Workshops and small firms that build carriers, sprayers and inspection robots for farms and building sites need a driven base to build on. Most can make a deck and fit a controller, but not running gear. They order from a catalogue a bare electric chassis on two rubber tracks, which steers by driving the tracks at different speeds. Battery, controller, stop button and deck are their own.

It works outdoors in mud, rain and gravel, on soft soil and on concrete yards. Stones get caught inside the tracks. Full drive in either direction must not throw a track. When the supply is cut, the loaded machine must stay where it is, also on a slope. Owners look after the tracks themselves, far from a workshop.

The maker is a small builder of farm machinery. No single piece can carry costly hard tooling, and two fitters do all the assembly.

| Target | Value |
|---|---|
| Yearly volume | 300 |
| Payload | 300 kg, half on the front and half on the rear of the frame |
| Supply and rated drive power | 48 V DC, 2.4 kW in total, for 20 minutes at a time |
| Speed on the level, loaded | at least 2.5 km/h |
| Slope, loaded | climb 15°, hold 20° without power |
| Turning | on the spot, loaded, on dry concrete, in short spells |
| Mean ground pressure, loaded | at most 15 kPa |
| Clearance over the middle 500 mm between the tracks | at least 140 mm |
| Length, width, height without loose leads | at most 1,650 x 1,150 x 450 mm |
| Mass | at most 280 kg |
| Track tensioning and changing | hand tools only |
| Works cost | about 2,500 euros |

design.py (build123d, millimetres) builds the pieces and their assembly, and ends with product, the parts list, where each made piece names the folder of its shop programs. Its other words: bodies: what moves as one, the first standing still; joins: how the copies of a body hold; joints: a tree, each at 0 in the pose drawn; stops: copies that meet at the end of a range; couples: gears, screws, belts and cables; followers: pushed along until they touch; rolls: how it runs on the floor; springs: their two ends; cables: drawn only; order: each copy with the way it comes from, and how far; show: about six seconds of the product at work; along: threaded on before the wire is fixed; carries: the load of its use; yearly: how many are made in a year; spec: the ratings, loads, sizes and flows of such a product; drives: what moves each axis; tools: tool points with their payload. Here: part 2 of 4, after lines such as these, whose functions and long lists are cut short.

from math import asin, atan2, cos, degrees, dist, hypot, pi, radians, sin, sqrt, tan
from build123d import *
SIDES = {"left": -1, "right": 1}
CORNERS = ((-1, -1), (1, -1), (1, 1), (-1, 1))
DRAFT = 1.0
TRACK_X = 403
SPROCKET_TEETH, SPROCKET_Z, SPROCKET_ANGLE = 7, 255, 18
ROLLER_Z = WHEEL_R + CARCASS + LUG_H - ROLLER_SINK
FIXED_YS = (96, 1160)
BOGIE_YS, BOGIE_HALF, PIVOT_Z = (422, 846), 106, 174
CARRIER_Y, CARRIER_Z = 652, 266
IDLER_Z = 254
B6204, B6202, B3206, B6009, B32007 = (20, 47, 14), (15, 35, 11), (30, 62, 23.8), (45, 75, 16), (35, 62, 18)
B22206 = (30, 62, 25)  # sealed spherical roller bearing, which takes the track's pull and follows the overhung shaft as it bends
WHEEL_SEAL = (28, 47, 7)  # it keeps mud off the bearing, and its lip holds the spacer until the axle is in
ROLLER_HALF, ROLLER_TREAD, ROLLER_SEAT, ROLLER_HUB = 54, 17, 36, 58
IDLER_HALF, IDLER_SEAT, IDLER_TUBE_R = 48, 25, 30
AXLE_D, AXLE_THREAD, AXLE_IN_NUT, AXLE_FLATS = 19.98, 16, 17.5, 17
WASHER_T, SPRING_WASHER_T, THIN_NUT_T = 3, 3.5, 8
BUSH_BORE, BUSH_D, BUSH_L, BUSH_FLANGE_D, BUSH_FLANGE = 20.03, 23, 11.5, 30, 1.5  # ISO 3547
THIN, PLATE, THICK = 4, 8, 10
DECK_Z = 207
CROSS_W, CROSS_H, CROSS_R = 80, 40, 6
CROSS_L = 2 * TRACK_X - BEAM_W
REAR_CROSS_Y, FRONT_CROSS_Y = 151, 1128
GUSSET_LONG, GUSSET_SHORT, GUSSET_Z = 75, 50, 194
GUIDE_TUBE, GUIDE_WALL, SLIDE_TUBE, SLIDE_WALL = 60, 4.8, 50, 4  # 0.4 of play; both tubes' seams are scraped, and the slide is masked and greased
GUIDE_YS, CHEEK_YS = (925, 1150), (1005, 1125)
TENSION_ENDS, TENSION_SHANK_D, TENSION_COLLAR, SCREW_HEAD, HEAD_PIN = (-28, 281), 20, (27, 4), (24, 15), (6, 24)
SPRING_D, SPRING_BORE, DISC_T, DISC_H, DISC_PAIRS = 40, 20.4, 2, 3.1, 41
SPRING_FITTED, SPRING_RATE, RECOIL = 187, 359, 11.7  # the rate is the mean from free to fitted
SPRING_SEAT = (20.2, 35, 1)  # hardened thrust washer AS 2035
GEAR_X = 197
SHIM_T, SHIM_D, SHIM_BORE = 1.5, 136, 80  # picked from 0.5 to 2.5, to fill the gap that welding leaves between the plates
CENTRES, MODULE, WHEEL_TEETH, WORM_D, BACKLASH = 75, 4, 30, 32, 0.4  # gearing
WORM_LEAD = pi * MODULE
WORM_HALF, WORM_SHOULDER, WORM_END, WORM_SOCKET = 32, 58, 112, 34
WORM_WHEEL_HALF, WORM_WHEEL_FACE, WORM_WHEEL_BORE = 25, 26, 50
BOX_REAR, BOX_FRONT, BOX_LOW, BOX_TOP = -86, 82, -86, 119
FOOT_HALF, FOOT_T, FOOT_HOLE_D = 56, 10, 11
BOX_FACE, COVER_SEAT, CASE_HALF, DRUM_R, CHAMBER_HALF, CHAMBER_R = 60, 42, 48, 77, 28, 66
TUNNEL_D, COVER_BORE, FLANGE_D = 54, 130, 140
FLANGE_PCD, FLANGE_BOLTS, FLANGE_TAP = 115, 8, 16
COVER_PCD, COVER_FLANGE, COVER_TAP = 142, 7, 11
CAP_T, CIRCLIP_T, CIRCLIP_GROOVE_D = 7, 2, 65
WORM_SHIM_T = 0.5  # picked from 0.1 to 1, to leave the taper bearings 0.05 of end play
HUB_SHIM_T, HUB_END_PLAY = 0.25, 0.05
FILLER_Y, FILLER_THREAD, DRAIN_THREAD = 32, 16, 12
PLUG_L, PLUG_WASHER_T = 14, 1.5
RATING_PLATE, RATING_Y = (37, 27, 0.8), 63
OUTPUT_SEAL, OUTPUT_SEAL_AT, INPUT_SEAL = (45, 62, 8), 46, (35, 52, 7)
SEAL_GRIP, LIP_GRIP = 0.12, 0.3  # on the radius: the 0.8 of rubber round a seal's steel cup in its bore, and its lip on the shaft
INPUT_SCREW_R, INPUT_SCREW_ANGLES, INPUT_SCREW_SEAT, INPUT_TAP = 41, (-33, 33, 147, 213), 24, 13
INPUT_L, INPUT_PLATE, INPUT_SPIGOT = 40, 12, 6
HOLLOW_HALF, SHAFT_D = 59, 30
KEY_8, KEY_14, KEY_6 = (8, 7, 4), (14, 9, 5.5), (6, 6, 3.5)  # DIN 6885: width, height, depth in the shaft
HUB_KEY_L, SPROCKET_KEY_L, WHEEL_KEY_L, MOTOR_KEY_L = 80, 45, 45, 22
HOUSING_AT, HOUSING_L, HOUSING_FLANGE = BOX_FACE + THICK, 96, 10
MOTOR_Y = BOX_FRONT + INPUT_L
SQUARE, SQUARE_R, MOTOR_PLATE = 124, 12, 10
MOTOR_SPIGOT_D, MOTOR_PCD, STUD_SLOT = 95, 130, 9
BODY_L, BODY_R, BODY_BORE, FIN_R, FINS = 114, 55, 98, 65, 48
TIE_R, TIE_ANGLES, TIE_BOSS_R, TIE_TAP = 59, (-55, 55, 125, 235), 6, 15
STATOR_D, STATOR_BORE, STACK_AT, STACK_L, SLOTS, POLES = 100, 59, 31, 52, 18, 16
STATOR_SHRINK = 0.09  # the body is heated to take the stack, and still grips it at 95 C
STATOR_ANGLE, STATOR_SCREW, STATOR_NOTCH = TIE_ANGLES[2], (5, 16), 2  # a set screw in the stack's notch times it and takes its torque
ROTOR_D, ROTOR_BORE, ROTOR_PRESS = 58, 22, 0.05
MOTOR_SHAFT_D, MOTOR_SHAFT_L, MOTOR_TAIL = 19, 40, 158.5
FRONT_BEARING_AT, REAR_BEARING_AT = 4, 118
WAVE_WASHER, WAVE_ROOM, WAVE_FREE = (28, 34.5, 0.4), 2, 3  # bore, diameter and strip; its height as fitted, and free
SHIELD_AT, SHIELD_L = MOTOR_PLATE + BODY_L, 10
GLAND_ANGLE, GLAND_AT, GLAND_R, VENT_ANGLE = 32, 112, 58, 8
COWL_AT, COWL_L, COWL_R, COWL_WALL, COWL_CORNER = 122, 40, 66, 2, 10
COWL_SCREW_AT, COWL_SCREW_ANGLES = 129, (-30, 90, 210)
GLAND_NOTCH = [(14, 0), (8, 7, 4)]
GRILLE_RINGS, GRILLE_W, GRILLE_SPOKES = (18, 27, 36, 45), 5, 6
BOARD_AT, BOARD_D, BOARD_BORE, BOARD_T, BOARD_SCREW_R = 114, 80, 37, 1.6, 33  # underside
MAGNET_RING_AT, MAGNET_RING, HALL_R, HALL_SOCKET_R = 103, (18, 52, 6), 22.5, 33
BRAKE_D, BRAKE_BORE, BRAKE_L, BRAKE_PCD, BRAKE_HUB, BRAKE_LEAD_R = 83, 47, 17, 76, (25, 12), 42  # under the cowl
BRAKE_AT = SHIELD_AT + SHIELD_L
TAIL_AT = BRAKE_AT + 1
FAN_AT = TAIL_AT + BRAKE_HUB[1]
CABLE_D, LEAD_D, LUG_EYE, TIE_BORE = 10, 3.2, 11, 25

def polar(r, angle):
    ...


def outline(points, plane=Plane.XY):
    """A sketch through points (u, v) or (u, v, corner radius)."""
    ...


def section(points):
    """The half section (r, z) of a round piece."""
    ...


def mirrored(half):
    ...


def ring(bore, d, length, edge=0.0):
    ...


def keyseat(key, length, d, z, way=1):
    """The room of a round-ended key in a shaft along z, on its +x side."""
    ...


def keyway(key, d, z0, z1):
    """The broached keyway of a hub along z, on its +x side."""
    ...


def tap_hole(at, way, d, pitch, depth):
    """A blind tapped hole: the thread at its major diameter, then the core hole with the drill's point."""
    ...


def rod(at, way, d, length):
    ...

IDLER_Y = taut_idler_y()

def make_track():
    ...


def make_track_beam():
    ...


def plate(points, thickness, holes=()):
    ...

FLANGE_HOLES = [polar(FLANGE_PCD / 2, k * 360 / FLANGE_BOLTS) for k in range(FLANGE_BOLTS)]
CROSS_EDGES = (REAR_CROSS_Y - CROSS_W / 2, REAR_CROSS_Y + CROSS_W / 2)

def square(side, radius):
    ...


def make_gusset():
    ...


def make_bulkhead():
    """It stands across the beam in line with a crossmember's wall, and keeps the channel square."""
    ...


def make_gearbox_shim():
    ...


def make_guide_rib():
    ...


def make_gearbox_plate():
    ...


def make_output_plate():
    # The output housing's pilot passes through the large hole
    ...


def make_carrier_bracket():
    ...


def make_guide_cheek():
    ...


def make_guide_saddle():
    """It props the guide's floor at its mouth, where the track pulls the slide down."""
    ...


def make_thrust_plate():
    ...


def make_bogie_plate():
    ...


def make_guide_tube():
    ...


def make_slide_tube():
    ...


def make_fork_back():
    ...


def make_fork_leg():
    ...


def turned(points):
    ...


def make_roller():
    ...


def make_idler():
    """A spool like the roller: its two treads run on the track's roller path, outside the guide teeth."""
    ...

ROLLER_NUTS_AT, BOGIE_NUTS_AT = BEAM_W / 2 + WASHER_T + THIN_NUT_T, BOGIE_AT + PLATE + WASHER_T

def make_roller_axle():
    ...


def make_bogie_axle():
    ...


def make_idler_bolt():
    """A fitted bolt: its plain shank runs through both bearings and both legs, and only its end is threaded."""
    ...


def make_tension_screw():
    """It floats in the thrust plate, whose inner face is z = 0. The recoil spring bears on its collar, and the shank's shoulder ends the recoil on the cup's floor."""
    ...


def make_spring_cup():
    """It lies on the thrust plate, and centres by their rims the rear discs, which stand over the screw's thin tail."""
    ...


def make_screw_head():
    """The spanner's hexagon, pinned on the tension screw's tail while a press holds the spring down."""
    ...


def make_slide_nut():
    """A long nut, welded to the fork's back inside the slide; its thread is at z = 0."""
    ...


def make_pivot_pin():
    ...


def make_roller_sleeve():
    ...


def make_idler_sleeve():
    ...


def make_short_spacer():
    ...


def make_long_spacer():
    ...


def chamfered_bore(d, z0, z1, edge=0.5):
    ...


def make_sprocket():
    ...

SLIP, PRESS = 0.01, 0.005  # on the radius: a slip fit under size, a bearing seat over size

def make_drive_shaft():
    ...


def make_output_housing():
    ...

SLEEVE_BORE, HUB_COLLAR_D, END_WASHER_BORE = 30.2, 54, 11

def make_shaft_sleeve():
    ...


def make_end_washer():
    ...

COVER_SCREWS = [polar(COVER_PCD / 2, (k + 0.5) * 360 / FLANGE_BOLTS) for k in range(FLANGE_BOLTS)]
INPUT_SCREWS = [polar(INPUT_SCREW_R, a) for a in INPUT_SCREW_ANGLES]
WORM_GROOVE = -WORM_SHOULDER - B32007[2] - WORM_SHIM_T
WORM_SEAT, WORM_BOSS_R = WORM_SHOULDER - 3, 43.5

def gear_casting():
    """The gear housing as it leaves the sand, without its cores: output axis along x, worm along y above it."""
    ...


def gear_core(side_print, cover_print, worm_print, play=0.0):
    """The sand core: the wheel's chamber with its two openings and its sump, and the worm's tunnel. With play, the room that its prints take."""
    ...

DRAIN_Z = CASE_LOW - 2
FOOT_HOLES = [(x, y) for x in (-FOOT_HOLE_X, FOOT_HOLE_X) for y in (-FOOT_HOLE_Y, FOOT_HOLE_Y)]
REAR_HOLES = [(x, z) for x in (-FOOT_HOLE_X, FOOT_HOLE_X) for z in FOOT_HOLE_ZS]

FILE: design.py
def make_gear_housing():
    bore = B32007[1]
    with BuildPart() as box:
        add(gear_casting())
        with Locations((-BOX_FACE, BOX_REAR, BOX_LOW)):
            Box(2 * BOX_FACE, BOX_FRONT - BOX_REAR, BOX_TOP - BOX_LOW, align=Align.MIN, mode=Mode.INTERSECT)
        add(gear_core(BOX_FACE + 10, BOX_FACE + 10, 10 - BOX_REAR), mode=Mode.SUBTRACT)
        with Locations(Plane.YZ):
            add(turned([(0, -BOX_FACE), (OUTPUT_SEAL[1] / 2 + 0.5, -BOX_FACE), (OUTPUT_SEAL[1] / 2, 0.5 - BOX_FACE), (OUTPUT_SEAL[1] / 2, -CHAMBER_HALF - B6009[2]),
                        (B6009[1] / 2, -CHAMBER_HALF - B6009[2]), (B6009[1] / 2, -CHAMBER_HALF - 0.5), (B6009[1] / 2 + 0.5, -CHAMBER_HALF), (B6009[1] / 2 + 0.5, 0), (COVER_BORE / 2, 0),
                        (COVER_BORE / 2, COVER_SEAT - 1), (COVER_BORE / 2 + 0.5, COVER_SEAT), (DRUM_R + 1, COVER_SEAT), (DRUM_R + 1, BOX_FACE), (0, BOX_FACE)]), mode=Mode.SUBTRACT)
        for mouth, way in ((BOX_REAR, 1), (BOX_FRONT, -1)):
            with Locations(Plane((0, mouth, CENTRES), z_dir=(0, way, 0))):
                add(turned([(0, 0), (bore / 2 + 0.5, 0), (bore / 2, 0.5), (bore / 2, abs(mouth) - WORM_SEAT), (0, abs(mouth) - WORM_SEAT)]), mode=Mode.SUBTRACT)
        add(rod((0, WORM_GROOVE, CENTRES), (0, -1, 0), CIRCLIP_GROOVE_D, CIRCLIP_T + 0.15), mode=Mode.SUBTRACT)
        add([rod((x, y, z), (0, 0, way), FOOT_HOLE_D, FOOT_T + 1) for x, y in FOOT_HOLES for z, way in ((BOX_TOP, -1), (BOX_LOW, 1))], mode=Mode.SUBTRACT)
        add([rod((x, BOX_REAR, z), (0, 1, 0), FOOT_HOLE_D, FOOT_T + 1) for x, z in REAR_HOLES], mode=Mode.SUBTRACT)
        add([tap_hole((-BOX_FACE, y, z), (1, 0, 0), 8, 1.25, FLANGE_TAP) for y, z in FLANGE_HOLES], mode=Mode.SUBTRACT)
        add([tap_hole((COVER_SEAT, y, z), (-1, 0, 0), 6, 1, COVER_TAP) for y, z in COVER_SCREWS], mode=Mode.SUBTRACT)
        add([tap_hole((x, BOX_FRONT, CENTRES + z), (0, -1, 0), 6, 1, INPUT_TAP) for z, x in INPUT_SCREWS], mode=Mode.SUBTRACT)
        add([rod((0, FILLER_Y, BOX_TOP), (0, 0, -1), FILLER_THREAD, 24), rod((0, 0, DRAIN_Z), (0, 0, 1), DRAIN_THREAD, 20), rod((0, 0, DRAIN_Z), (0, 0, -1), 30, 10)], mode=Mode.SUBTRACT)
    return box.part


COVER_IN, COVER_OUT = CHAMBER_HALF - COVER_SEAT, BOX_FACE - COVER_SEAT
COVER_SPIGOT_D, COVER_BOSS_D, COVER_SHOULDER = COVER_BORE - 0.05, 129, COVER_IN + HUB_SHIM_T + B6009[2] + HUB_END_PLAY
O_RING_CORD, O_RING_GROOVE, O_RING_DEPTH = 2, 2.8, 1.5
COVER_GROOVE_AT, INPUT_GROOVE_AT = -7, -4.2


def sealed_spigot(d, tip, groove):
    """From its tip to the flange at z = 0: lead-in and O-ring groove."""
    r = d / 2
    return [(r - 0.6, tip), (r, tip + 0.6), (r, groove), (r - O_RING_DEPTH, groove), (r - O_RING_DEPTH, groove + O_RING_GROOVE), (r, groove + O_RING_GROOVE), (r, 0)]


def make_gear_cover():
    seat, seal, shoulder = B6009[1] / 2, OUTPUT_SEAL[1] / 2, COVER_SHOULDER
    with BuildPart() as cover:
        revolve(section([(seat + 0.5, COVER_IN), *sealed_spigot(COVER_SPIGOT_D, COVER_IN, COVER_GROOVE_AT), (DRUM_R, 0), (DRUM_R, COVER_FLANGE), (COVER_BOSS_D / 2, COVER_FLANGE), (COVER_BOSS_D / 2, COVER_OUT),
                         (seal + 0.5, COVER_OUT), (seal, COVER_OUT - 0.5), (seal, shoulder), (seat, shoulder), (seat, COVER_IN + 0.5)]), Axis.Z)
        with Locations([(x, y, COVER_FLANGE) for x, y in COVER_SCREWS]):
            Hole(3.3)
        add([tap_hole((x, y, COVER_OUT), (0, 0, -1), 8, 1.25, FLANGE_TAP) for x, y in FLANGE_HOLES], mode=Mode.SUBTRACT)
    return cover.part


JOURNAL_R, WHEEL_SEAT_R = B6009[0] / 2 + PRESS, WORM_WHEEL_BORE / 2 + 0.015
HOLLOW_SHAFT = [(JOURNAL_R - 1, -HOLLOW_HALF), (JOURNAL_R, 2 - HOLLOW_HALF), (JOURNAL_R, -WORM_WHEEL_HALF + 0.5), (WHEEL_SEAT_R - 0.5, -WORM_WHEEL_HALF + 0.5), (WHEEL_SEAT_R, -WORM_WHEEL_HALF + 1), (WHEEL_SEAT_R, WORM_WHEEL_HALF),
                (HUB_COLLAR_D / 2, WORM_WHEEL_HALF), (HUB_COLLAR_D / 2, CHAMBER_HALF), (JOURNAL_R, CHAMBER_HALF), (JOURNAL_R, HOLLOW_HALF - 2), (JOURNAL_R - 1, HOLLOW_HALF)]


def make_hollow_shaft():
    with BuildPart() as shaft:
        revolve(section([(0, -HOLLOW_HALF), *HOLLOW_SHAFT, (0, HOLLOW_HALF)]), Axis.Z)
        revolve(chamfered_bore(SHAFT_D, -HOLLOW_HALF, HOLLOW_HALF), Axis.Z, mode=Mode.SUBTRACT)
        add([keyway(KEY_8, SHAFT_D, -HOLLOW_HALF, HOLLOW_HALF), keyseat(KEY_14, WHEEL_KEY_L, WORM_WHEEL_BORE, 0, -1)], mode=Mode.SUBTRACT)
    return shaft.part


INPUT_NECK_R, INPUT_LOBE_R, INPUT_THROAT, INPUT_SEAL_SEAT, INPUT_RECESS = 39, 8, 42, 11, 4
INPUT_SPIGOT_D = B32007[1] - 0.04
STUD_ANGLES = (45, 135, 225, 315)
STUDS = [polar(MOTOR_PCD / 2, a) for a in STUD_ANGLES]


def input_casting(stock):
    """Parted at the motor's face; neck, screw lobes and ribs narrow toward the gearbox."""
    back = INPUT_L - INPUT_PLATE
    with BuildPart() as flange:
        extrude(outline(square(SQUARE, SQUARE_R), Plane.XY.offset(INPUT_L + stock)), amount=-INPUT_PLATE - stock, taper=DRAFT)
        revolve(section([(0, -stock), (INPUT_NECK_R - 0.5, -stock), (INPUT_NECK_R, back, 3), (INPUT_NECK_R + 5, back), (INPUT_NECK_R + 5, back + 1), (0, back + 1)]), Axis.Z)
        with Locations([(x, y, -stock) for x, y in INPUT_SCREWS]):
            Cone(INPUT_LOBE_R - 0.6, INPUT_LOBE_R, back + stock, align=(Align.CENTER, Align.CENTER, Align.MIN))
        for angle in range(0, 360, 90):
            with BuildSketch(Plane.XY.offset(back).rotated((0, 0, angle))):
                with Locations((INPUT_NECK_R + 7, 0)):
                    Rectangle(24, 5)
            with BuildSketch(Plane.XY.offset(4).rotated((0, 0, angle))):
                with Locations((INPUT_NECK_R - 3, 0)):
                    Rectangle(4, 3.6)
            loft(ruled=True)
    return flange.part


def make_input_flange():
    seal, recess = INPUT_SEAL[1] / 2, MOTOR_SPIGOT_D / 2
    with BuildPart() as flange:
        add(input_casting(0))
        revolve(section([(0, -INPUT_SPIGOT), *sealed_spigot(INPUT_SPIGOT_D, -INPUT_SPIGOT, INPUT_GROOVE_AT), (0, 0)]), Axis.Z)
        revolve(section([(0, -INPUT_SPIGOT), (seal + 0.5, -INPUT_SPIGOT), (seal, 0.5 - INPUT_SPIGOT), (seal, INPUT_SEAL_SEAT), (INPUT_THROAT / 2, INPUT_SEAL_SEAT), (INPUT_THROAT / 2, INPUT_L - INPUT_RECESS),
                         (recess, INPUT_L - INPUT_RECESS), (recess, INPUT_L - 0.5), (recess + 0.5, INPUT_L), (0, INPUT_L)]), Axis.Z, mode=Mode.SUBTRACT)
        with Locations([(x, y, INPUT_L) for x, y in INPUT_SCREWS]):
            CounterBoreHole(3.3, 5.5, INPUT_L - INPUT_SCREW_SEAT)
        with BuildSketch(Plane.XY.offset(INPUT_L)):
            with PolarLocations((MOTOR_PCD + STUD_SLOT) / 2, len(STUDS), STUD_ANGLES[0]):
                SlotCenterToCenter(STUD_SLOT, 9)
        extrude(amount=-INPUT_PLATE, mode=Mode.SUBTRACT)
    return flange.part


RATING_OUTLINE = [(x * RATING_PLATE[0] / 2, y * RATING_PLATE[1] / 2, 3) for x, y in CORNERS]


def make_rating_plate():
    return plate(RATING_OUTLINE, RATING_PLATE[2])


# ================================================================ motor: its axis is z, its top is +x
TIES = [polar(TIE_R, a) for a in TIE_ANGLES]
REGISTER_PLAY = 0.08
REGISTER, REGISTER_D, MOTOR_SPIGOT, SPIGOT_R = 3, BODY_BORE - REGISTER_PLAY, 3, (MOTOR_SPIGOT_D - REGISTER_PLAY) / 2
FLANGE_BOSS_R, FLANGE_BOSS, FLANGE_THROAT, TIE_COUNTERBORE = 29, FRONT_BEARING_AT + B6204[2] + 1, 32, 5.5


def make_motor_flange():
    spigot, register, seat = SPIGOT_R, REGISTER_D / 2, B6204[1] / 2
    top = MOTOR_PLATE + REGISTER
    with BuildPart() as flange:
        extrude(outline(square(SQUARE, SQUARE_R)), amount=MOTOR_PLATE, taper=DRAFT)
        revolve(section([(0, -MOTOR_SPIGOT), (spigot - 0.5, -MOTOR_SPIGOT), (spigot, 0.5 - MOTOR_SPIGOT), (spigot, 1), (register, 1), (register, top - 0.5), (register - 0.5, top), (FLANGE_BOSS_R, top),
                         (FLANGE_BOSS_R, FLANGE_BOSS), (0, FLANGE_BOSS)]), Axis.Z)
        revolve(section([(0, -MOTOR_SPIGOT), (FLANGE_THROAT / 2, -MOTOR_SPIGOT), (FLANGE_THROAT / 2, FRONT_BEARING_AT), (seat, FRONT_BEARING_AT), (seat, FLANGE_BOSS - 0.5), (seat + 0.5, FLANGE_BOSS), (0, FLANGE_BOSS)]),
                Axis.Z, mode=Mode.SUBTRACT)
        with Locations([Pos(x, y) * Rot(180, 0, 0) for x, y in TIES]):
            CounterBoreHole(2.75, 4.75, TIE_COUNTERBORE)
        with Locations([(x, y, MOTOR_PLATE) for x, y in STUDS]):
            Hole(4)
    return flange.part


EXTRUDED_BORE, PORT_D = 96, 4.2
PORTS, LAND_ANGLES = ((VENT_ANGLE, 12, 1.5), (GLAND_ANGLE, 16, 1.5)), (VENT_ANGLE - 9, (VENT_ANGLE + GLAND_ANGLE) / 2, GLAND_ANGLE + 12)


def body_section():
    """The extrusion: fins all round, four screw ports, and a smooth land on top with a flat each for the vent and the gland."""
    step = 360 / FINS
    clear = lambda a: all(abs((a - tie + 180) % 360 - 180) > 1.5 * step for tie in TIE_ANGLES) and not LAND_ANGLES[0] < a < LAND_ANGLES[-1]
    land = [polar(GLAND_R / cos(radians(a - port)), a) for a, port in zip(LAND_ANGLES, (VENT_ANGLE, VENT_ANGLE, GLAND_ANGLE))]
    with BuildSketch() as sketch:
        Circle(BODY_R)
        add(outline([(0, 0), *land]))
        with Locations([Rot(0, 0, k * step) for k in range(FINS) if clear(k * step)]):
            add(outline([(BODY_R - 1, -1.6), (FIN_R, -1.1, 0.8), (FIN_R, 1.1, 0.8), (BODY_R - 1, 1.6)]))
        with Locations([Rot(0, 0, a) for a in TIE_ANGLES]):
            add(outline([(BODY_R - 3, -TIE_BOSS_R - 1), (FIN_R, -TIE_BOSS_R, 3), (FIN_R, TIE_BOSS_R, 3), (BODY_R - 3, TIE_BOSS_R + 1)]))
        Circle(EXTRUDED_BORE / 2, mode=Mode.SUBTRACT)
        with Locations(TIES):
            Circle(PORT_D / 2, mode=Mode.SUBTRACT)
    return sketch.sketch


STATOR_SHOULDER = STACK_AT - MOTOR_PLATE
STATOR_SCREW_AT, PORTS_AT = STATOR_SHOULDER + STACK_L / 2, GLAND_AT - MOTOR_PLATE


def make_motor_body():
    with BuildPart() as body:
        extrude(body_section(), amount=BODY_L)
        revolve(section([(0, 0), (BODY_BORE / 2, 0), (BODY_BORE / 2, STATOR_SHOULDER), (STATOR_D / 2, STATOR_SHOULDER), (STATOR_D / 2, BODY_L - 0.5), (STATOR_D / 2 + 0.5, BODY_L), (0, BODY_L)]), Axis.Z, mode=Mode.SUBTRACT)
        add([rod((x, y, z), (0, 0, way), 5, TIE_TAP) for x, y in TIES for z, way in ((0, 1), (BODY_L, -1))], mode=Mode.SUBTRACT)
        add(rod((*polar(FIN_R + 1, STATOR_ANGLE), STATOR_SCREW_AT), polar(-1, STATOR_ANGLE), STATOR_SCREW[0], FIN_R + 3 - STATOR_D / 2), mode=Mode.SUBTRACT)
        add([rod((*polar(GLAND_R, angle), PORTS_AT), polar(-1, angle), d, GLAND_R + 2 - STATOR_D / 2) for angle, d, _ in PORTS], mode=Mode.SUBTRACT)
    return body.part


SHIELD_R, SHIELD_THROAT, SHIELD_BOSS_R, BRAKE_TAP, BRAKE_LEAD_HOLE = 54, 24, 22.5, 8, 3
SHIELD_SEAT = (REAR_BEARING_AT - SHIELD_AT, REAR_BEARING_AT - SHIELD_AT + B6202[2] + WAVE_ROOM)
SHIELD_POST, SHIELD_SCREWS_AT = BOARD_AT - SHIELD_AT, COWL_SCREW_AT - SHIELD_AT
SHIELD_REGISTER_D, COWL_PAD_R = STATOR_D - REGISTER_PLAY, COWL_R - 0.25
BOARD_SCREWS = [(0, -BOARD_SCREW_R), (0, BOARD_SCREW_R)]
BRAKE_SCREWS, BRAKE_LEAD = [polar(BRAKE_PCD / 2, a) for a in (0, 120, 240)], polar(BRAKE_LEAD_R, GLAND_ANGLE)


def shield_casting(stock):
    """A plate with ears and pads, parted at the register's face; the bearing's boss and the board's posts hang under it."""
    parting, high = Plane.XY.offset(-REGISTER), SHIELD_L + stock
    with BuildPart() as shield:
        revolve(section([(0, SHIELD_SEAT[0] - stock), (SHIELD_BOSS_R - 0.2, SHIELD_SEAT[0] - stock), (SHIELD_BOSS_R, -REGISTER, 2), (SHIELD_R + 0.4, -REGISTER), (SHIELD_R, high), (0, high)]), Axis.Z)
        for angle in TIE_ANGLES:
            extrude(Rot(0, 0, angle) * outline([(SHIELD_R - 4, -TIE_BOSS_R - 1), (FIN_R, -TIE_BOSS_R, 4), (FIN_R, TIE_BOSS_R, 4), (SHIELD_R - 4, TIE_BOSS_R + 1)], parting), amount=high + REGISTER, taper=DRAFT)
        for angle in COWL_SCREW_ANGLES:
            extrude(Rot(0, 0, angle) * outline([(SHIELD_R - 4, -6), (COWL_PAD_R + 1 + stock, -5), (COWL_PAD_R + 1 + stock, 5), (SHIELD_R - 4, 6)], parting), amount=high + REGISTER, taper=DRAFT)
        with Locations([(x, y, SHIELD_POST - stock) for x, y in BOARD_SCREWS]):
            Cone(3.6, 4.2, stock - SHIELD_POST, align=(Align.CENTER, Align.CENTER, Align.MIN))
    return shield.part


SHIELD_TURNED = [(SHIELD_REGISTER_D / 2 - 0.5, -REGISTER), (SHIELD_REGISTER_D / 2, 0.5 - REGISTER), (SHIELD_REGISTER_D / 2, 0), (COWL_PAD_R, 0), (COWL_PAD_R, SHIELD_L)]


def make_end_shield():
    seat = B6202[1] / 2
    with BuildPart() as shield:
        add(shield_casting(0))
        revolve(section([*SHIELD_TURNED, (SQUARE, SHIELD_L), (SQUARE, -REGISTER)]), Axis.Z, mode=Mode.SUBTRACT)
        revolve(section([(0, SHIELD_SEAT[0]), (seat + 0.5, SHIELD_SEAT[0]), (seat, SHIELD_SEAT[0] + 0.5), (seat, SHIELD_SEAT[1]), (SHIELD_THROAT / 2, SHIELD_SEAT[1]), (SHIELD_THROAT / 2, SHIELD_L), (0, SHIELD_L)]),
                Axis.Z, mode=Mode.SUBTRACT)
        for holes, d in ((TIES, 5.5), ([BRAKE_LEAD], BRAKE_LEAD_HOLE)):
            with Locations([(x, y, SHIELD_L) for x, y in holes]):
                Hole(d / 2)
        add([tap_hole((*polar(COWL_PAD_R, a), SHIELD_SCREWS_AT), polar(-1, a), 4, 0.7, 8) for a in COWL_SCREW_ANGLES], mode=Mode.SUBTRACT)
        add([tap_hole((x, y, SHIELD_POST), (0, 0, 1), 3, 0.5, 8) for x, y in BOARD_SCREWS], mode=Mode.SUBTRACT)
        add([tap_hole((x, y, SHIELD_L), (0, 0, -1), 4, 0.7, BRAKE_TAP) for x, y in BRAKE_SCREWS], mode=Mode.SUBTRACT)
    return shield.part


MOTOR_KEY_AT = -24
FAN_D, FAN_BORE, FAN_HUB, FAN_FLAT = 112, 14, 9, 6  # one flat turns the brake's hub and the fan, and a circlip keeps both on
FAN_CLIP_GROOVE = (13.4, 1.1)  # DIN 471
MOTOR_SHAFT_FRONT = [(MOTOR_SHAFT_D / 2 - 1, -MOTOR_SHAFT_L), (MOTOR_SHAFT_D / 2 - SLIP, 1 - MOTOR_SHAFT_L), (MOTOR_SHAFT_D / 2 - SLIP, 0), (B6204[0] / 2 + PRESS, 1), (B6204[0] / 2 + PRESS, FRONT_BEARING_AT + B6204[2]),
                     (13, FRONT_BEARING_AT + B6204[2])]
MOTOR_SHAFT_REAR = [(13, STACK_AT), ((ROTOR_BORE + ROTOR_PRESS) / 2, STACK_AT), ((ROTOR_BORE + ROTOR_PRESS) / 2, STACK_AT + STACK_L), (10.5, STACK_AT + STACK_L + 2), (10.5, MAGNET_RING_AT), (MAGNET_RING[0] / 2 - 0.03, MAGNET_RING_AT),
                    (MAGNET_RING[0] / 2 - 0.03, REAR_BEARING_AT), (B6202[0] / 2 + PRESS, REAR_BEARING_AT), (B6202[0] / 2 + PRESS, TAIL_AT), (FAN_BORE / 2 - SLIP, TAIL_AT), (FAN_BORE / 2 - SLIP, MOTOR_TAIL - 0.5), (FAN_BORE / 2 - 0.5, MOTOR_TAIL)]


def make_motor_shaft():
    with BuildPart() as shaft:
        revolve(section([(0, -MOTOR_SHAFT_L), *MOTOR_SHAFT_FRONT, *MOTOR_SHAFT_REAR, (0, MOTOR_TAIL)]), Axis.Z)
        add(keyseat(KEY_6, MOTOR_KEY_L, MOTOR_SHAFT_D, MOTOR_KEY_AT), mode=Mode.SUBTRACT)
        add(Pos(0, 0, FAN_AT + FAN_HUB) * ring(FAN_CLIP_GROOVE[0], FAN_BORE + 2, FAN_CLIP_GROOVE[1]), mode=Mode.SUBTRACT)
        with Locations((FAN_FLAT, 0, TAIL_AT)):
            Box(FAN_BORE, FAN_BORE, MOTOR_TAIL - TAIL_AT, align=(Align.MIN, Align.CENTER, Align.MIN), mode=Mode.SUBTRACT)
    return shaft.part


def cowl_form(inset):
    """The cowl's outside, or with its wall as inset, its room."""
    r, top = COWL_R + COWL_WALL - inset, COWL_L - inset
    return turned([(0, 0), (r, 0), (r - top * tan(radians(DRAFT)), top, COWL_CORNER - inset), (0, top)])


def cowl_grille():
    """The air slots in its end."""
    with BuildPart() as openings:
        with BuildSketch(Plane.XY.offset(COWL_L - COWL_WALL)):
            for r in GRILLE_RINGS:
                gap = degrees(asin((GRILLE_W / 2 + 2) / r))
                with PolarLocations(0, GRILLE_SPOKES):
                    SlotArc(Edge.make_circle(r, start_angle=gap, end_angle=360 / GRILLE_SPOKES - gap), GRILLE_W)
        extrude(amount=COWL_WALL)
    return openings.part


def gland_notch(reach):
    """The notch in the cowl's rim, from inside its wall outward."""
    with BuildPart() as notch:
        extrude(Rot(0, 0, GLAND_ANGLE) * outline(mirrored(GLAND_NOTCH), Plane.YZ.offset(COWL_R - 5)), amount=reach)
    return notch.part


def make_cowl():
    with BuildPart() as cowl:
        add(cowl_form(0))
        add([cowl_form(COWL_WALL), cowl_grille(), gland_notch(10)], mode=Mode.SUBTRACT)
        add([rod((*polar(COWL_R - 3, a), COWL_SCREW_AT - COWL_AT), polar(1, a), 4.5, 8) for a in COWL_SCREW_ANGLES], mode=Mode.SUBTRACT)
    return cowl.part


def make_hall_board():
    with BuildPart() as board:
        add(ring(BOARD_BORE, BOARD_D, BOARD_T))
        with Locations([(x, y, BOARD_T) for x, y in BOARD_SCREWS]):
            Hole(1.6)
    return board.part


# ================================================================ bought parts
# Worm and wheel are a matched set for size 075, of axial module 4: the worm case-hardened and ground, the wheel throated with a hob of the worm's form.
WORM_TIP_R, WORM_ROOT_R, WORM_NECK_R, WORM_COLLAR_R = WORM_D / 2 + MODULE, WORM_D / 2 - 1.2 * MODULE, 10.5, 20.5
WORM_JOURNAL_R = B32007[0] / 2 + 3 * PRESS
WORM_COLLAR = WORM_SHOULDER - 6
WORM_TAIL = WORM_SHOULDER + B32007[2]
SOCKET_DRILL, SOCKET_RELIEF_D, SOCKET_RELIEF = 17, 26, 6
WORM_WHEEL_R, WORM_WHEEL_HUB_R, THROAT_R, HOB_R = 64, 36, WORM_D / 2 - MODULE, WORM_TIP_R + 0.2 * MODULE


def worm_gap(r):
    """The width of the worm's groove at radius r."""
    return WORM_LEAD / 2 + BACKLASH / 2 + 2 * (r - WORM_D / 2) * tan(radians(20))


def worm_end(tip):
    way = 1 if tip > 0 else -1
    return [(WORM_JOURNAL_R - 1, tip), (WORM_JOURNAL_R, tip - 2 * way), (WORM_JOURNAL_R, way * WORM_SHOULDER), (WORM_COLLAR_R, way * WORM_SHOULDER), (WORM_COLLAR_R, way * WORM_COLLAR), (WORM_NECK_R, way * WORM_COLLAR),
            (WORM_NECK_R, way * WORM_HALF)]


def make_worm():
    floor, outside = WORM_END - WORM_SOCKET, WORM_TIP_R + 1
    gap = section([(WORM_ROOT_R, -worm_gap(WORM_ROOT_R) / 2), (outside, -worm_gap(outside) / 2), (outside, worm_gap(outside) / 2), (WORM_ROOT_R, worm_gap(WORM_ROOT_R) / 2)])
    turn = Solid.sweep(gap, Wire([Edge.make_helix(WORM_LEAD, WORM_LEAD, WORM_D / 2)]), is_frenet=True)
    with BuildPart() as thread:
        Cylinder(WORM_TIP_R, 2 * WORM_HALF, rotation=(0, 0, 90))
        for k in range(-3, 3):
            add(Pos(0, 0, k * WORM_LEAD) * turn, mode=Mode.SUBTRACT)
    with BuildPart() as worm:
        add(thread.part)
        for tip in (-WORM_TAIL, WORM_END):
            revolve(section([(0, tip), *worm_end(tip), (0, worm_end(tip)[-1][1])]), Axis.Z)
        revolve(section([(0, floor - SOCKET_DRILL / 2 * tan(radians(20))), (SOCKET_DRILL / 2, floor), (SOCKET_RELIEF_D / 2, floor),
                         (SOCKET_RELIEF_D / 2, floor + SOCKET_RELIEF), (MOTOR_SHAFT_D / 2, floor + SOCKET_RELIEF), (MOTOR_SHAFT_D / 2, WORM_END - 0.5),
                         (MOTOR_SHAFT_D / 2 + 0.5, WORM_END), (0, WORM_END)]), Axis.Z, mode=Mode.SUBTRACT)
        add(keyway(KEY_6, MOTOR_SHAFT_D, floor + SOCKET_RELIEF - 1, WORM_END), mode=Mode.SUBTRACT)
    return worm.part

def hobbed_flank(z, way):
    """One flank of a tooth gap on +x, at z from the wheel's middle: at each radius, the furthest that the hob reaches as it rolls by."""
    root, points = CENTRES - sqrt(HOB_R ** 2 - z ** 2), []
    for r in [root + (WORM_WHEEL_R + 1 - root) * (k / 5) ** 1.5 for k in range(6)]:
        angles = []
        for along in [sqrt(r ** 2 - root ** 2) * k / 40 for k in range(-40, 41)]:
            depth = CENTRES - sqrt(r ** 2 - along ** 2)
            flank = WORM_LEAD * atan2(z, depth) / (2 * pi) + way * (WORM_LEAD + BACKLASH - worm_gap(hypot(z, depth))) / 2
            angles.append(degrees((flank - along) / (MODULE * WHEEL_TEETH / 2) + asin(along / r)))
        points.append(polar(r, max(angles) if way > 0 else min(angles)))
    return points


def make_worm_wheel():
    with BuildPart() as gap:
        for z in [(WORM_WHEEL_FACE / 2 + 1) * k / 3 for k in range(-3, 4)]:
            with BuildSketch(Plane.XY.offset(z)):
                with BuildLine():
                    flanks = [Spline(hobbed_flank(z, way)) for way in (-1, 1)]
                    for end in (0, 1):
                        Line(flanks[0] @ end, flanks[1] @ end)
                make_face()
        loft()
    with BuildPart() as wheel:
        Cylinder(WORM_WHEEL_R, WORM_WHEEL_FACE)
        Torus(CENTRES, THROAT_R, mode=Mode.SUBTRACT)
        with PolarLocations(0, WHEEL_TEETH, start_angle=180 / WHEEL_TEETH):
            add(gap.part, mode=Mode.SUBTRACT)
        Cylinder(WORM_WHEEL_HUB_R, 2 * WORM_WHEEL_HALF)
        revolve(chamfered_bore(WORM_WHEEL_BORE, -WORM_WHEEL_HALF, WORM_WHEEL_HALF), Axis.Z, mode=Mode.SUBTRACT)
        add(keyway(KEY_14, WORM_WHEEL_BORE, -WORM_WHEEL_HALF, WORM_WHEEL_HALF), mode=Mode.SUBTRACT)
    return wheel.part


def make_stator():
    with BuildPart() as stator:
        with BuildSketch():
            Circle((STATOR_D + STATOR_SHRINK) / 2)
            with Locations((STATOR_D / 2, 0)):
                Rectangle(2 * STATOR_NOTCH, STATOR_SCREW[0] + 0.2, mode=Mode.SUBTRACT)
            Circle(STATOR_BORE / 2, mode=Mode.SUBTRACT)
            with PolarLocations(0, SLOTS, 180 / SLOTS):
                add(outline([(28, -1), (31, -1), (32, -2.9), (44.5, -5.1), (44.5, 5.1), (32, 2.9), (31, 1), (28, 1)]), mode=Mode.SUBTRACT)
        extrude(amount=STACK_L)
    return stator.part


def make_winding():
    """A coil round each tooth, and the ring that joins them into three phases."""
    with BuildPart() as coil:
        with BuildSketch(Plane.YZ.offset(33)):
            with Locations((0, STACK_L / 2)):
                RectangleRounded(11, STACK_L + 18, 5)
        with BuildSketch(Plane.YZ.offset(43.5)):
            with Locations((0, STACK_L / 2)):
                RectangleRounded(14.6, STACK_L + 22, 7)
        loft(ruled=True)
        with Locations((38, 0, STACK_L / 2)):
            Box(14, 5.5, STACK_L, mode=Mode.SUBTRACT)
    with BuildPart() as winding:
        with PolarLocations(0, SLOTS):
            add(coil.part)
        add(Pos(0, 0, STACK_L + 8) * ring(76, 84, 6))
    return winding.part


def make_rotor():
    with BuildPart() as rotor:
        with BuildSketch():
            Circle(ROTOR_D / 2)
            Circle(ROTOR_BORE / 2, mode=Mode.SUBTRACT)
            with PolarLocations(ROTOR_D / 2, POLES):
                Rectangle(6, 2, mode=Mode.SUBTRACT)
            with PolarLocations(18.5, 8):
                Circle(3.5, mode=Mode.SUBTRACT)
        extrude(amount=STACK_L)
    return rotor.part


def make_magnet_ring():
    return ring(*MAGNET_RING)


def tail_bore(length):
    """The bore, with its flat, of a hub on the motor's tail."""
    with BuildPart() as bore:
        with BuildSketch():
            Circle(FAN_BORE / 2)
            with Locations((FAN_FLAT + 0.02, 0)):
                Rectangle(FAN_BORE, FAN_BORE, align=(Align.MIN, Align.CENTER), mode=Mode.SUBTRACT)
        extrude(amount=length)
    return bore.part


BRAKE_DISC, BRAKE_DISC_AT, BRAKE_SCREW_SEAT = (66, 3), 2, 13


def make_brake_magnet():
    """Friction plate, armature, springs and coil in one: without current the springs clamp the disc."""
    room, low, high = BRAKE_DISC[0] / 2 + 1, BRAKE_DISC_AT - 0.1, BRAKE_DISC_AT + BRAKE_DISC[1] + 0.1
    with BuildPart() as magnet:
        revolve(section([(BRAKE_BORE / 2, 0), (BRAKE_D / 2, 0), (BRAKE_D / 2, BRAKE_L), (BRAKE_BORE / 2, BRAKE_L), (BRAKE_BORE / 2, high), (room, high), (room, low), (BRAKE_BORE / 2, low)]), Axis.Z)
        with Locations([(x, y, BRAKE_L) for x, y in BRAKE_SCREWS]):
            CounterBoreHole(2.25, 4, BRAKE_L - BRAKE_SCREW_SEAT)
        add(rod((*BRAKE_LEAD, 0), (0, 0, 1), BRAKE_LEAD_HOLE + 1, BRAKE_L - 4), mode=Mode.SUBTRACT)
    return magnet.part


def make_brake_disc():
    """The lined disc, which floats on the splines of its hub."""
    with BuildPart() as disc:
        add([rod((0, 0, 0), (0, 0, 1), *BRAKE_HUB), rod((0, 0, BRAKE_AT + BRAKE_DISC_AT - TAIL_AT), (0, 0, 1), *BRAKE_DISC)])
        add(tail_bore(BRAKE_HUB[1]), mode=Mode.SUBTRACT)
    return disc.part


def make_fan():
    """Its hub reaches into the brake, and its blades reach round it."""
    disc, top, skirt = BRAKE_AT + BRAKE_L + 1 - FAN_AT, MOTOR_TAIL - FAN_AT, BRAKE_D / 2 + 5
    with BuildPart() as fan:
        revolve(section([(0, 0), (12, 0), (12, disc), (skirt + 1, disc), (skirt + 1, disc + 1.2), (12, disc + 1.2), (12, FAN_HUB), (0, FAN_HUB)]), Axis.Z)
        for k in range(9):
            extrude(Rot(0, 0, 40 * k) * section([(20, disc + 0.6), (skirt, disc + 0.6), (skirt, -6), (FAN_D / 2, -6), (FAN_D / 2, top, 4), (28, top)]), amount=0.8, both=True)
        add(tail_bore(FAN_HUB), mode=Mode.SUBTRACT)
    return fan.part


def make_fan_clip():
    """DIN 471, for a shaft of 14."""
    with BuildPart() as clip:
        with BuildSketch():
            with Locations((-0.5, 0)):
                Circle(8.3)
            with Locations((8.2, -2.6), (8.2, 2.6)):
                Circle(1.9)
            Circle(FAN_CLIP_GROOVE[0] / 2, mode=Mode.SUBTRACT)
            with Locations((8, 0)):
                Rectangle(6, 1.6, mode=Mode.SUBTRACT)
            with Locations((8.2, -2.6), (8.2, 2.6)):
                Circle(0.85, mode=Mode.SUBTRACT)
        extrude(amount=1)
    return clip.part


def make_wave_washer():
    """Three waves."""
    bore, d, strip = WAVE_WASHER
    rise = (WAVE_ROOM + 0.4 - strip) / 2
    rims = [Edge.make_spline([Vector(*polar(across / 2, a), (WAVE_ROOM - strip) / 2 + rise * cos(radians(3 * a))) for a in range(0, 360, 15)], periodic=True) for across in (bore, d)]
    with BuildPart() as washer:
        add(Solid.extrude(Face.make_surface_from_curves(*rims), Vector(0, 0, strip)))
    return washer.part


def ball_track(bore, d, width, play, rows):
    with BuildPart() as balls:
        with Locations([(0, 0, width * (k + 0.5) / rows) for k in range(rows)]):
            Torus((bore + d) / 4, 0.14 * (d - bore) + play)
    return balls.part


def inner_ring(bore, d, width):
    return ring(bore, bore + 0.32 * (d - bore), width)


def outer_ring(bore, d, width):
    """With its balls and seals."""
    return ring(bore + 0.34 * (d - bore), d, width, 0.3)


def ball_ring(bore, d, width, rows=1):
    """An inner ring with its balls and their cage."""
    with BuildPart() as inner:
        add([inner_ring(bore, d, width), ball_track(bore, d, width, 0, rows)])
    return inner.part


def grooved_ring(bore, d, width, rows=1):
    with BuildPart() as outer:
        add(ring(bore + 0.68 * (d - bore), d, width, 0.3))
        add(ball_track(bore, d, width, 0.04, rows), mode=Mode.SUBTRACT)
    return outer.part


def race_sphere(bore, d, width, play):
    with BuildPart() as race:
        with Locations((0, 0, width / 2)):
            Sphere((bore + 0.8 * (d - bore)) / 2 + play)
    return race.part


def barrel_ring(bore, d, width):
    """An inner ring with its two rows of barrel rollers and their cages."""
    row = ring(bore, d, 0.3 * width)
    with BuildPart() as inner:
        with Locations((0, 0, 0.15 * width), (0, 0, 0.55 * width)):
            add(row)
        add(race_sphere(bore, d, width, 0), mode=Mode.INTERSECT)
        add(inner_ring(bore, d, width))
    return inner.part


def spherical_ring(bore, d, width):
    with BuildPart() as outer:
        add(ring(bore + 0.68 * (d - bore), d, width, 0.3))
        add(race_sphere(bore, d, width, 0.04), mode=Mode.SUBTRACT)
    return outer.part


def taper_cone(bore, d, width):
    """With its rollers and their cage; the large end is at z = 0."""
    return turned([(bore / 2, 0), (bore / 2 + 5, 0), (bore / 2 + 5, 2), (d / 2 - 2.3, 2), (d / 2 - 6.3, width - 2), (bore / 2 + 3, width - 2), (bore / 2 + 3, width - 0.5), (bore / 2, width - 0.5)])


def taper_cup(bore, d, width):
    return turned([(d / 2 - 2.83, 4), (d / 2, 4), (d / 2, width), (d / 2 - 6.83, width)])


def lip_seal(bore, d, width):
    a, b = bore / 2 - LIP_GRIP, d / 2 + SEAL_GRIP
    return turned([(a, 1.5), (a + 2, 1), (a + 2.5, width - 2), (b - 2, width - 2), (b - 2, 0), (b, 0), (b, width), (a + 1, width), (a + 0.8, 3)])


def o_ring(bore):
    with BuildPart() as part:
        Torus((bore + O_RING_CORD) / 2, O_RING_CORD / 2)
    return part.part


def make_end_cap():
    r = B32007[1] / 2 + SEAL_GRIP
    return turned([(0, 0), (r - 0.8, 0), (r, 0.8), (r, CAP_T), (r - 2.5, CAP_T), (r - 2.5, 2.5), (0, 2.5)])


def make_circlip():
    """DIN 472, for a bore of 62."""
    with BuildPart() as clip:
        with BuildSketch():
            Circle(CIRCLIP_GROOVE_D / 2)
            with Locations((1, 0)):
                Circle(28, mode=Mode.SUBTRACT)
            with Locations((28, -9), (28, 9)):
                Circle(3)
            with Locations((30, 0)):
                Rectangle(12, 12, mode=Mode.SUBTRACT)
            with Locations((28, -9), (28, 9)):
                Circle(1.2, mode=Mode.SUBTRACT)
        extrude(amount=CIRCLIP_T)
    return clip.part


def key(size, length):
    with BuildPart() as part:
        with BuildSketch(Plane((0, 0, 0), x_dir=(0, 0, 1), z_dir=(1, 0, 0))):
            SlotOverall(length, size[0])
        extrude(amount=size[1])
    return part.part


def hexagon(flats, height, z=0.0):
    corner = flats / 2 / cos(radians(30))
    drop = (corner - flats / 2) * 0.8
    with BuildPart() as part:
        with BuildSketch(Plane.XY.offset(z)):
            RegularPolygon(corner, 6)
        extrude(amount=height)
        revolve(section([(0, z), (flats / 2, z), (corner + 0.1, z + drop), (corner + 0.1, z + height - drop), (flats / 2, z + height), (0, z + height)]), Axis.Z, mode=Mode.INTERSECT)
    return part.part


def shank(d, length):
    return turned([(0, 0), (d / 2, 0), (d / 2, 0.6 - length), (d / 2 - 0.6, -length), (0, -length)])


def cap_screw(d, length, head, washers=()):
    """With washers (diameter, thickness), they are captive under the head, and length counts from the lowest."""
    z = sum(t for _, t in washers)
    with BuildPart() as screw:
        add(shank(d, length))
        for k, (across, t) in enumerate(washers):
            add(rod((0, 0, sum(w[1] for w in washers[:k])), (0, 0, 1), across, t))
        revolve(section([(0, z), (head / 2, z), (head / 2, z + 0.9 * d), (head / 2 - 0.1 * d, z + d), (0, z + d)]), Axis.Z)
        with BuildSketch(Plane.XY.offset(z + d)):
            RegularPolygon(0.39 * d, 6, major_radius=False)
        extrude(amount=-0.55 * d, mode=Mode.SUBTRACT)
    return screw.part


def pan_screw(d, length, head, height):
    with BuildPart() as screw:
        add(shank(d, length))
        revolve(section([(0, 0), (head / 2, 0), (head / 2, 0.45 * height), (0.3 * head, height), (0, height)]), Axis.Z)
        with Locations(Pos(0, 0, height), Pos(0, 0, height) * Rot(0, 0, 90)):
            Box(0.5 * head, 0.2 * d, height, mode=Mode.SUBTRACT)
    return screw.part


def set_screw(d, length):
    with BuildPart() as screw:
        add(shank(d, length))
        with BuildSketch():
            RegularPolygon(d / 4, 6, major_radius=False)
        extrude(amount=-0.6 * d, mode=Mode.SUBTRACT)
    return screw.part


def nut(d, flats, height, collar=0.0):
    with BuildPart() as part:
        add(hexagon(flats, height))
        if collar:
            revolve(section([(0, height), (0.47 * flats, height), (0.4 * flats, height + collar), (0, height + collar)]), Axis.Z)
        add(rod((0, 0, 0), (0, 0, 1), d, height + collar), mode=Mode.SUBTRACT)
    return part.part


def make_dome_nut():
    with BuildPart() as part:
        add(hexagon(24, 12.8))
        revolve(section([(0, 12.8), (11.4, 12.8), (11.4, 32, 11.39), (0, 32)]), Axis.Z)
        add(rod((0, 0, 0), (0, 0, 1), AXLE_THREAD, 19.2), mode=Mode.SUBTRACT)
    return part.part


def make_pivot_bush():
    return turned([(BUSH_BORE / 2, 0), (BUSH_FLANGE_D / 2, 0), (BUSH_FLANGE_D / 2, BUSH_FLANGE), (BUSH_D / 2 + 0.03, BUSH_FLANGE), (BUSH_D / 2 + 0.03, BUSH_L - 0.6),
                   (BUSH_D / 2 - 0.2, BUSH_L), (BUSH_BORE / 2, BUSH_L)])


def make_split_pin():
    """ISO 1234, 4 x 45, along x, with the tips of its legs spread."""
    with BuildPart() as pin:
        add(rod((-12, 0, 0), (1, 0, 0), 3.7, 26))
        with BuildSketch():
            with Locations((-14.5, 0)):
                Circle(4)
                Circle(2, mode=Mode.SUBTRACT)
        extrude(amount=1.5, both=True)
        for way in (-1, 1):
            extrude(outline([(12, 0), (33, way * 3.2), (33, way * 4.8), (12, way * 1.6)]), amount=1.4, both=True)
    return pin.part


def make_drain_plug():
    with BuildPart() as part:
        add([shank(DRAIN_THREAD, PLUG_L), rod((0, 0, 0), (0, 0, 1), 18, 2), hexagon(14, 5, 2)])
    return part.part


def make_filler_plug():
    with BuildPart() as part:
        add([shank(FILLER_THREAD, PLUG_L), hexagon(22, 3)])
        revolve(section([(0, 3), (12.5, 3), (12.5, 8, 1.5), (0, 8)]), Axis.Z)
    return part.part


def make_gland():
    with BuildPart() as gland:
        add([shank(16, 8), hexagon(19, 3.5)])
        revolve(section([(0, 3.5), (7.6, 3.5), (7.6, 5.5), (10.6, 5.5), (10.6, 19), (7.6, 25), (0, 25)]), Axis.Z)
        add(rod((0, 0, -8), (0, 0, 1), CABLE_D, 33), mode=Mode.SUBTRACT)
    return gland.part


def make_vent_plug():
    with BuildPart() as vent:
        add(shank(12, 8))
        revolve(section([(0, 0), (8, 0), (8, 7, 2), (0, 7)]), Axis.Z)
        with BuildSketch(Plane.XY.offset(7)):
            RegularPolygon(2, 6, major_radius=False)
        extrude(amount=-3, mode=Mode.SUBTRACT)
    return vent.part


def make_spring_washer():
    with BuildPart() as washer:
        add(ring(16.2, 27.4, SPRING_WASHER_T))
        with Locations((11, 0, 0)):
            Box(8, 1, 3 * SPRING_WASHER_T, mode=Mode.SUBTRACT)
    return washer.part


def make_ring_lug():
    """Its barrel starts at the origin and runs along z."""
    with BuildPart() as lug:
        add(rod((0, 0, 0), (0, 0, 1), 5, 4))
        with BuildSketch(Plane.XZ):
            with Locations((0, LUG_EYE)):
                Circle(5.5)
            with Locations((0, 5)):
                Rectangle(4.4, 6)
            with Locations((0, LUG_EYE)):
                Circle(3.2, mode=Mode.SUBTRACT)
        extrude(amount=0.6, both=True)
    return lug.part


def make_hall_plug():
    with BuildPart() as housing:
        Box(16, 16, 26, align=(Align.CENTER, Align.CENTER, Align.MIN))
        fillet(housing.edges().filter_by(Axis.Z), 1.5)
        with Locations((0, 9, 16)):
            Box(6, 2, 14)
        with BuildSketch(Plane.XY.offset(26)):
            with GridLocations(4.6, 4.6, 3, 3):
                Rectangle(3.4, 3.4)
        extrude(amount=-12, mode=Mode.SUBTRACT)
    return housing.part


def make_cable_tie():
    with BuildPart() as tie:
        add(Pos(0, 0, -1.8) * ring(TIE_BORE, TIE_BORE + 2.4, 3.6))
        with Locations((TIE_BORE / 2 + 2.6, 0, 0)):
            Box(4.5, 6, 6)
    return tie.part


# ================================================================ places
def across(x, y, z, way=1, top=(0, 0, 1)):
    """A piece's z along the chassis' x, and its x toward top."""
    return Plane((x, y, z), x_dir=top, z_dir=(way, 0, 0)).location


def along(x, y, z, way=1):
    """A piece's z along the chassis' y, and its x upward."""
    return Plane((x, y, z), x_dir=(0, 0, 1), z_dir=(0, way, 0)).location


def upright(x, y, z, thickness):
    """A plate in the chassis' y-z plane, centred on x."""
    return Plane((x - thickness / 2, y, z), x_dir=(0, 1, 0), z_dir=(1, 0, 0)).location


def pairs(hubs, offset):
    """On each hub, a piece to the left and one to the right, facing outward."""
    return [across(x + way * offset, y, z, way) for x, y, z in hubs for way in (-1, 1)]


def radial(angle, r, z):
    return Plane((*polar(r, angle), z), x_dir=(0, 0, 1), z_dir=(*polar(1, angle), 0)).location


FLIP = Rot(180, 0, 0)
TRACK_XS = [side * TRACK_X for side in SIDES.values()]
GEAR_XS = [side * GEAR_X for side in SIDES.values()]
FIXED_HUBS = [(x, y, ROLLER_Z) for x in TRACK_XS for y in FIXED_YS]
PIVOTS = [(x, y, PIVOT_Z) for x in TRACK_XS for y in BOGIE_YS]
BOGIE_HUBS = [(x, y + way * BOGIE_HALF, ROLLER_Z) for x, y, _ in PIVOTS for way in (-1, 1)]
ROLLER_HUBS = FIXED_HUBS + BOGIE_HUBS
IDLER_HUBS = [(x, IDLER_Y, IDLER_Z) for x in TRACK_XS] + [(x, CARRIER_Y, CARRIER_Z) for x in TRACK_XS]
KEY_WAY = (0, sin(radians(SPROCKET_ANGLE)), cos(radians(SPROCKET_ANGLE)))
BOXES = [Pos(x, 0, SPROCKET_Z) for x in GEAR_XS]
WHEELS = [across(x, 0, SPROCKET_Z, 1, KEY_WAY) for x in GEAR_XS]
OUTPUTS = [across(side * GEAR_X, 0, SPROCKET_Z, side, KEY_WAY) for side in SIDES.values()]
FLANGES = [across(side * GEAR_X, 0, SPROCKET_Z, side) for side in SIDES.values()]
COVERS = [across(x + COVER_SEAT, 0, SPROCKET_Z) for x in GEAR_XS]
WORMS = [along(x, 0, SPROCKET_Z + CENTRES) for x in GEAR_XS]
MOTORS = [worm * Pos(0, 0, MOTOR_Y) for worm in WORMS]


def at(frames, *zs):
    return [frame * Pos(0, 0, z) for frame in frames for z in zs]


def gusset_place(x, y, long_way, short_way):
    normal = Vector(long_way).cross(Vector(short_way))
    return Plane((x, y, GUSSET_Z + THIN * (normal.Z < 0)), x_dir=long_way, z_dir=normal).location


GUSSETS = ([gusset_place(side * (GEAR_X - HOUSING_AT - SHIM_T), CROSS_EDGES[0], (0, -1, 0), (-side, 0, 0)) for side in SIDES.values()]
           + [gusset_place(side * CROSS_L / 2, FRONT_CROSS_Y - CROSS_W / 2, (-side, 0, 0), (0, -1, 0)) for side in SIDES.values()])
RIBS = [Plane((x + way * (GUIDE_TUBE / 2 + THIN), y + way * THIN / 2, DECK_Z), x_dir=(way, 0, 0), z_dir=(0, -way, 0)).location
        for x in TRACK_XS for way in (-1, 1) for y in (CHEEK_YS[0] + PLATE, CHEEK_YS[1] - PLATE)]
WHEEL_BEARINGS = pairs(ROLLER_HUBS, ROLLER_SEAT) + pairs(IDLER_HUBS, IDLER_SEAT)
AXLE_ENDS = pairs(FIXED_HUBS, ROLLER_NUTS_AT) + pairs(BOGIE_HUBS, BOGIE_NUTS_AT)
BULKHEADS = [along(x, y + way * (CROSS_W - PLATE) / 2 - PLATE / 2, DECK_Z - THIN) for x in TRACK_XS for y in (REAR_CROSS_Y, FRONT_CROSS_Y) for way in (-1, 1)]
INNER_PLATE_X, OUTER_PLATE_X = GEAR_X - HOUSING_AT - SHIM_T + THICK / 2, GEAR_X + HOUSING_AT - THICK / 2
STATORS = [place * Rot(0, 0, STATOR_ANGLE) for place in at(MOTORS, STACK_AT)]
IDLER_AXES = [across(x, y, z, 1 if x > 0 else -1) for x, y, z in IDLER_HUBS]
TENSIONERS = [along(x, GUIDE_YS[0], IDLER_Z) for x in TRACK_XS]
HUB_BEARINGS = at(WHEELS, -CHAMBER_HALF - B6009[2], CHAMBER_HALF + HUB_SHIM_T)
WORM_BEARINGS = [worm * end for worm in WORMS for end in (Pos(0, 0, -WORM_SHOULDER) * FLIP, Pos(0, 0, WORM_SHOULDER))]

# Each motor's cable is tied up in a hank: the tie, the far and the near loop's tips, the way across, and the loops' half widths.
HANKS = [((-66, 222, 326), (-113, 297, 406), (-22, 184, 226), (0.9, 0.1, 0.4), (17, 30)),
         ((153, 328, 399), (133, 402, 348), (183, 242, 451), (0.3, 0.45, 0.8), (15, 31))]
HANK_TURNS = [(-60, 5, 0, 0), (0, -1, 8, 16), (60, -6, 3, 6)]  # for each turn: its place in the tie, and how much it is shifted, narrowed and shortened
LUG_TIPS = [[(-71, 269, 415), (-43, 267, 418), (-31, 246, 425)], [(168, 268, 462), (180, 276, 460), (192, 284, 458)]]
HALL_PLUGS = [((-98, 214, 383), (-0.3, -0.65, 0.7)), ((224, 302, 465), (-1, 0, -0.1))]
LEAD_COLOURS = ("green", "blue", "yellow")


def hank_frame(hank):
    tie, far, near, wide, _ = hank
    way = (Vector(far) - Vector(near)).normalized()
    return Plane(tie, x_dir=Vector(wide) - way * way.dot(Vector(wide)), z_dir=way)


def lug_place(hank, tip):
    way = (Vector(tip) - Vector(hank[0])).normalized()
    return Plane(Vector(tip) - way * LUG_EYE, x_dir=way.cross(Vector(0.3, 0.8, -0.5)), z_dir=way)


LUGS = [lug_place(hank, tip) for hank, tips in zip(HANKS, LUG_TIPS) for tip in tips]
PLUGS = [Plane(start, z_dir=way) for start, way in HALL_PLUGS]
SEMS = ((16, 1.6), (13.6, 2))

if __name__ == "__main__":
    track, beam, gusset, gearbox_plate, output_plate, bracket = make_track(), make_track_beam(), make_gusset(), make_gearbox_plate(), make_output_plate(), make_carrier_bracket()
    guide_tube, cheek, rib, thrust_plate, tension_screw = make_guide_tube(), make_guide_cheek(), make_guide_rib(), make_thrust_plate(), make_tension_screw()
    slide_tube, slide_nut, fork_back, fork_leg = make_slide_tube(), make_slide_nut(), make_fork_back(), make_fork_leg()
    screw_head, head_pin, recoil_spring = make_screw_head(), ring(3.6, *HEAD_PIN), ring(SPRING_BORE, SPRING_D, SPRING_FITTED)
    spring_cup, spring_seat = make_spring_cup(), ring(*SPRING_SEAT)
    bogie_plate, pivot_pin, bulkhead, gearbox_shim, saddle = make_bogie_plate(), make_pivot_pin(), make_bulkhead(), make_gearbox_shim(), make_guide_saddle()
    roller, idler, roller_axle, bogie_axle = make_roller(), make_idler(), make_roller_axle(), make_bogie_axle()
    roller_sleeve, idler_sleeve, short_spacer, long_spacer = make_roller_sleeve(), make_idler_sleeve(), make_short_spacer(), make_long_spacer()
    sprocket, drive_shaft, output_housing, shaft_sleeve, end_washer = make_sprocket(), make_drive_shaft(), make_output_housing(), make_shaft_sleeve(), make_end_washer()
    gear_housing, gear_cover, hollow_shaft = make_gear_housing(), make_gear_cover(), make_hollow_shaft()
    worm_wheel, worm, input_flange, rating_plate = make_worm_wheel(), make_worm(), make_input_flange(), make_rating_plate()
    motor_flange, motor_body, end_shield, motor_shaft, cowl, hall_board = make_motor_flange(), make_motor_body(), make_end_shield(), make_motor_shaft(), make_cowl(), make_hall_board()
    stator, winding, rotor, magnet_ring, fan = make_stator(), make_winding(), make_rotor(), make_magnet_ring(), make_fan()
    brake_magnet, brake_disc = make_brake_magnet(), make_brake_disc()
    inner = {B6204: inner_ring(*B6204), B6202: inner_ring(*B6202), B3206: ball_ring(*B3206, rows=2), B22206: barrel_ring(*B22206), B6009: ball_ring(*B6009)}
    outer = {B6204: outer_ring(*B6204), B6202: outer_ring(*B6202), B3206: grooved_ring(*B3206, rows=2), B22206: spherical_ring(*B22206), B6009: grooved_ring(*B6009)}
    cone, cup = taper_cone(*B32007), taper_cup(*B32007)
    wheel_seal, output_seal, input_seal, cover_o_ring, input_o_ring = lip_seal(*WHEEL_SEAL), lip_seal(*OUTPUT_SEAL), lip_seal(*INPUT_SEAL), o_ring(127), o_ring(59)
    end_cap, circlip, pivot_bush, split_pin, dome_nut = make_end_cap(), make_circlip(), make_pivot_bush(), make_split_pin(), make_dome_nut()
    hub_key, sprocket_key, wheel_key, motor_key = key(KEY_8, HUB_KEY_L), key(KEY_8, SPROCKET_KEY_L), key(KEY_14, WHEEL_KEY_L), key(KEY_6, MOTOR_KEY_L)
    washer_8, washer_16, washer_20, wave_washer = ring(8.4, 16, 1.6), ring(17, 30, WASHER_T), ring(21, 37, WASHER_T), make_wave_washer()
    wheel_washer, hub_shim = (ring(B6009[0] + 0.1, 55, thickness) for thickness in (CHAMBER_HALF - WORM_WHEEL_HALF, HUB_SHIM_T))
    worm_shim = ring(50, B32007[1] - 0.1, WORM_SHIM_T)
    filler_washer, drain_washer = ring(FILLER_THREAD + 0.2, 22, PLUG_WASHER_T), ring(DRAIN_THREAD + 0.2, 18, PLUG_WASHER_T)
    fan_clip, stator_screw = make_fan_clip(), set_screw(*STATOR_SCREW)
    nut_8, thin_nut, nut_16 = nut(8, 13, 6.8, 2.4), nut(16, 24, THIN_NUT_T), nut(16, 24, 14.8, 4.8)
    idler_bolt, stud, spring_washer = make_idler_bolt(), shank(8, 35), make_spring_washer()
    inner_screw, outer_screw, end_screw = cap_screw(8, 21.4, 13, SEMS), cap_screw(8, 31.4, 13, SEMS), cap_screw(10, 25.5, 16, ((20, 2), (17, 2.5)))
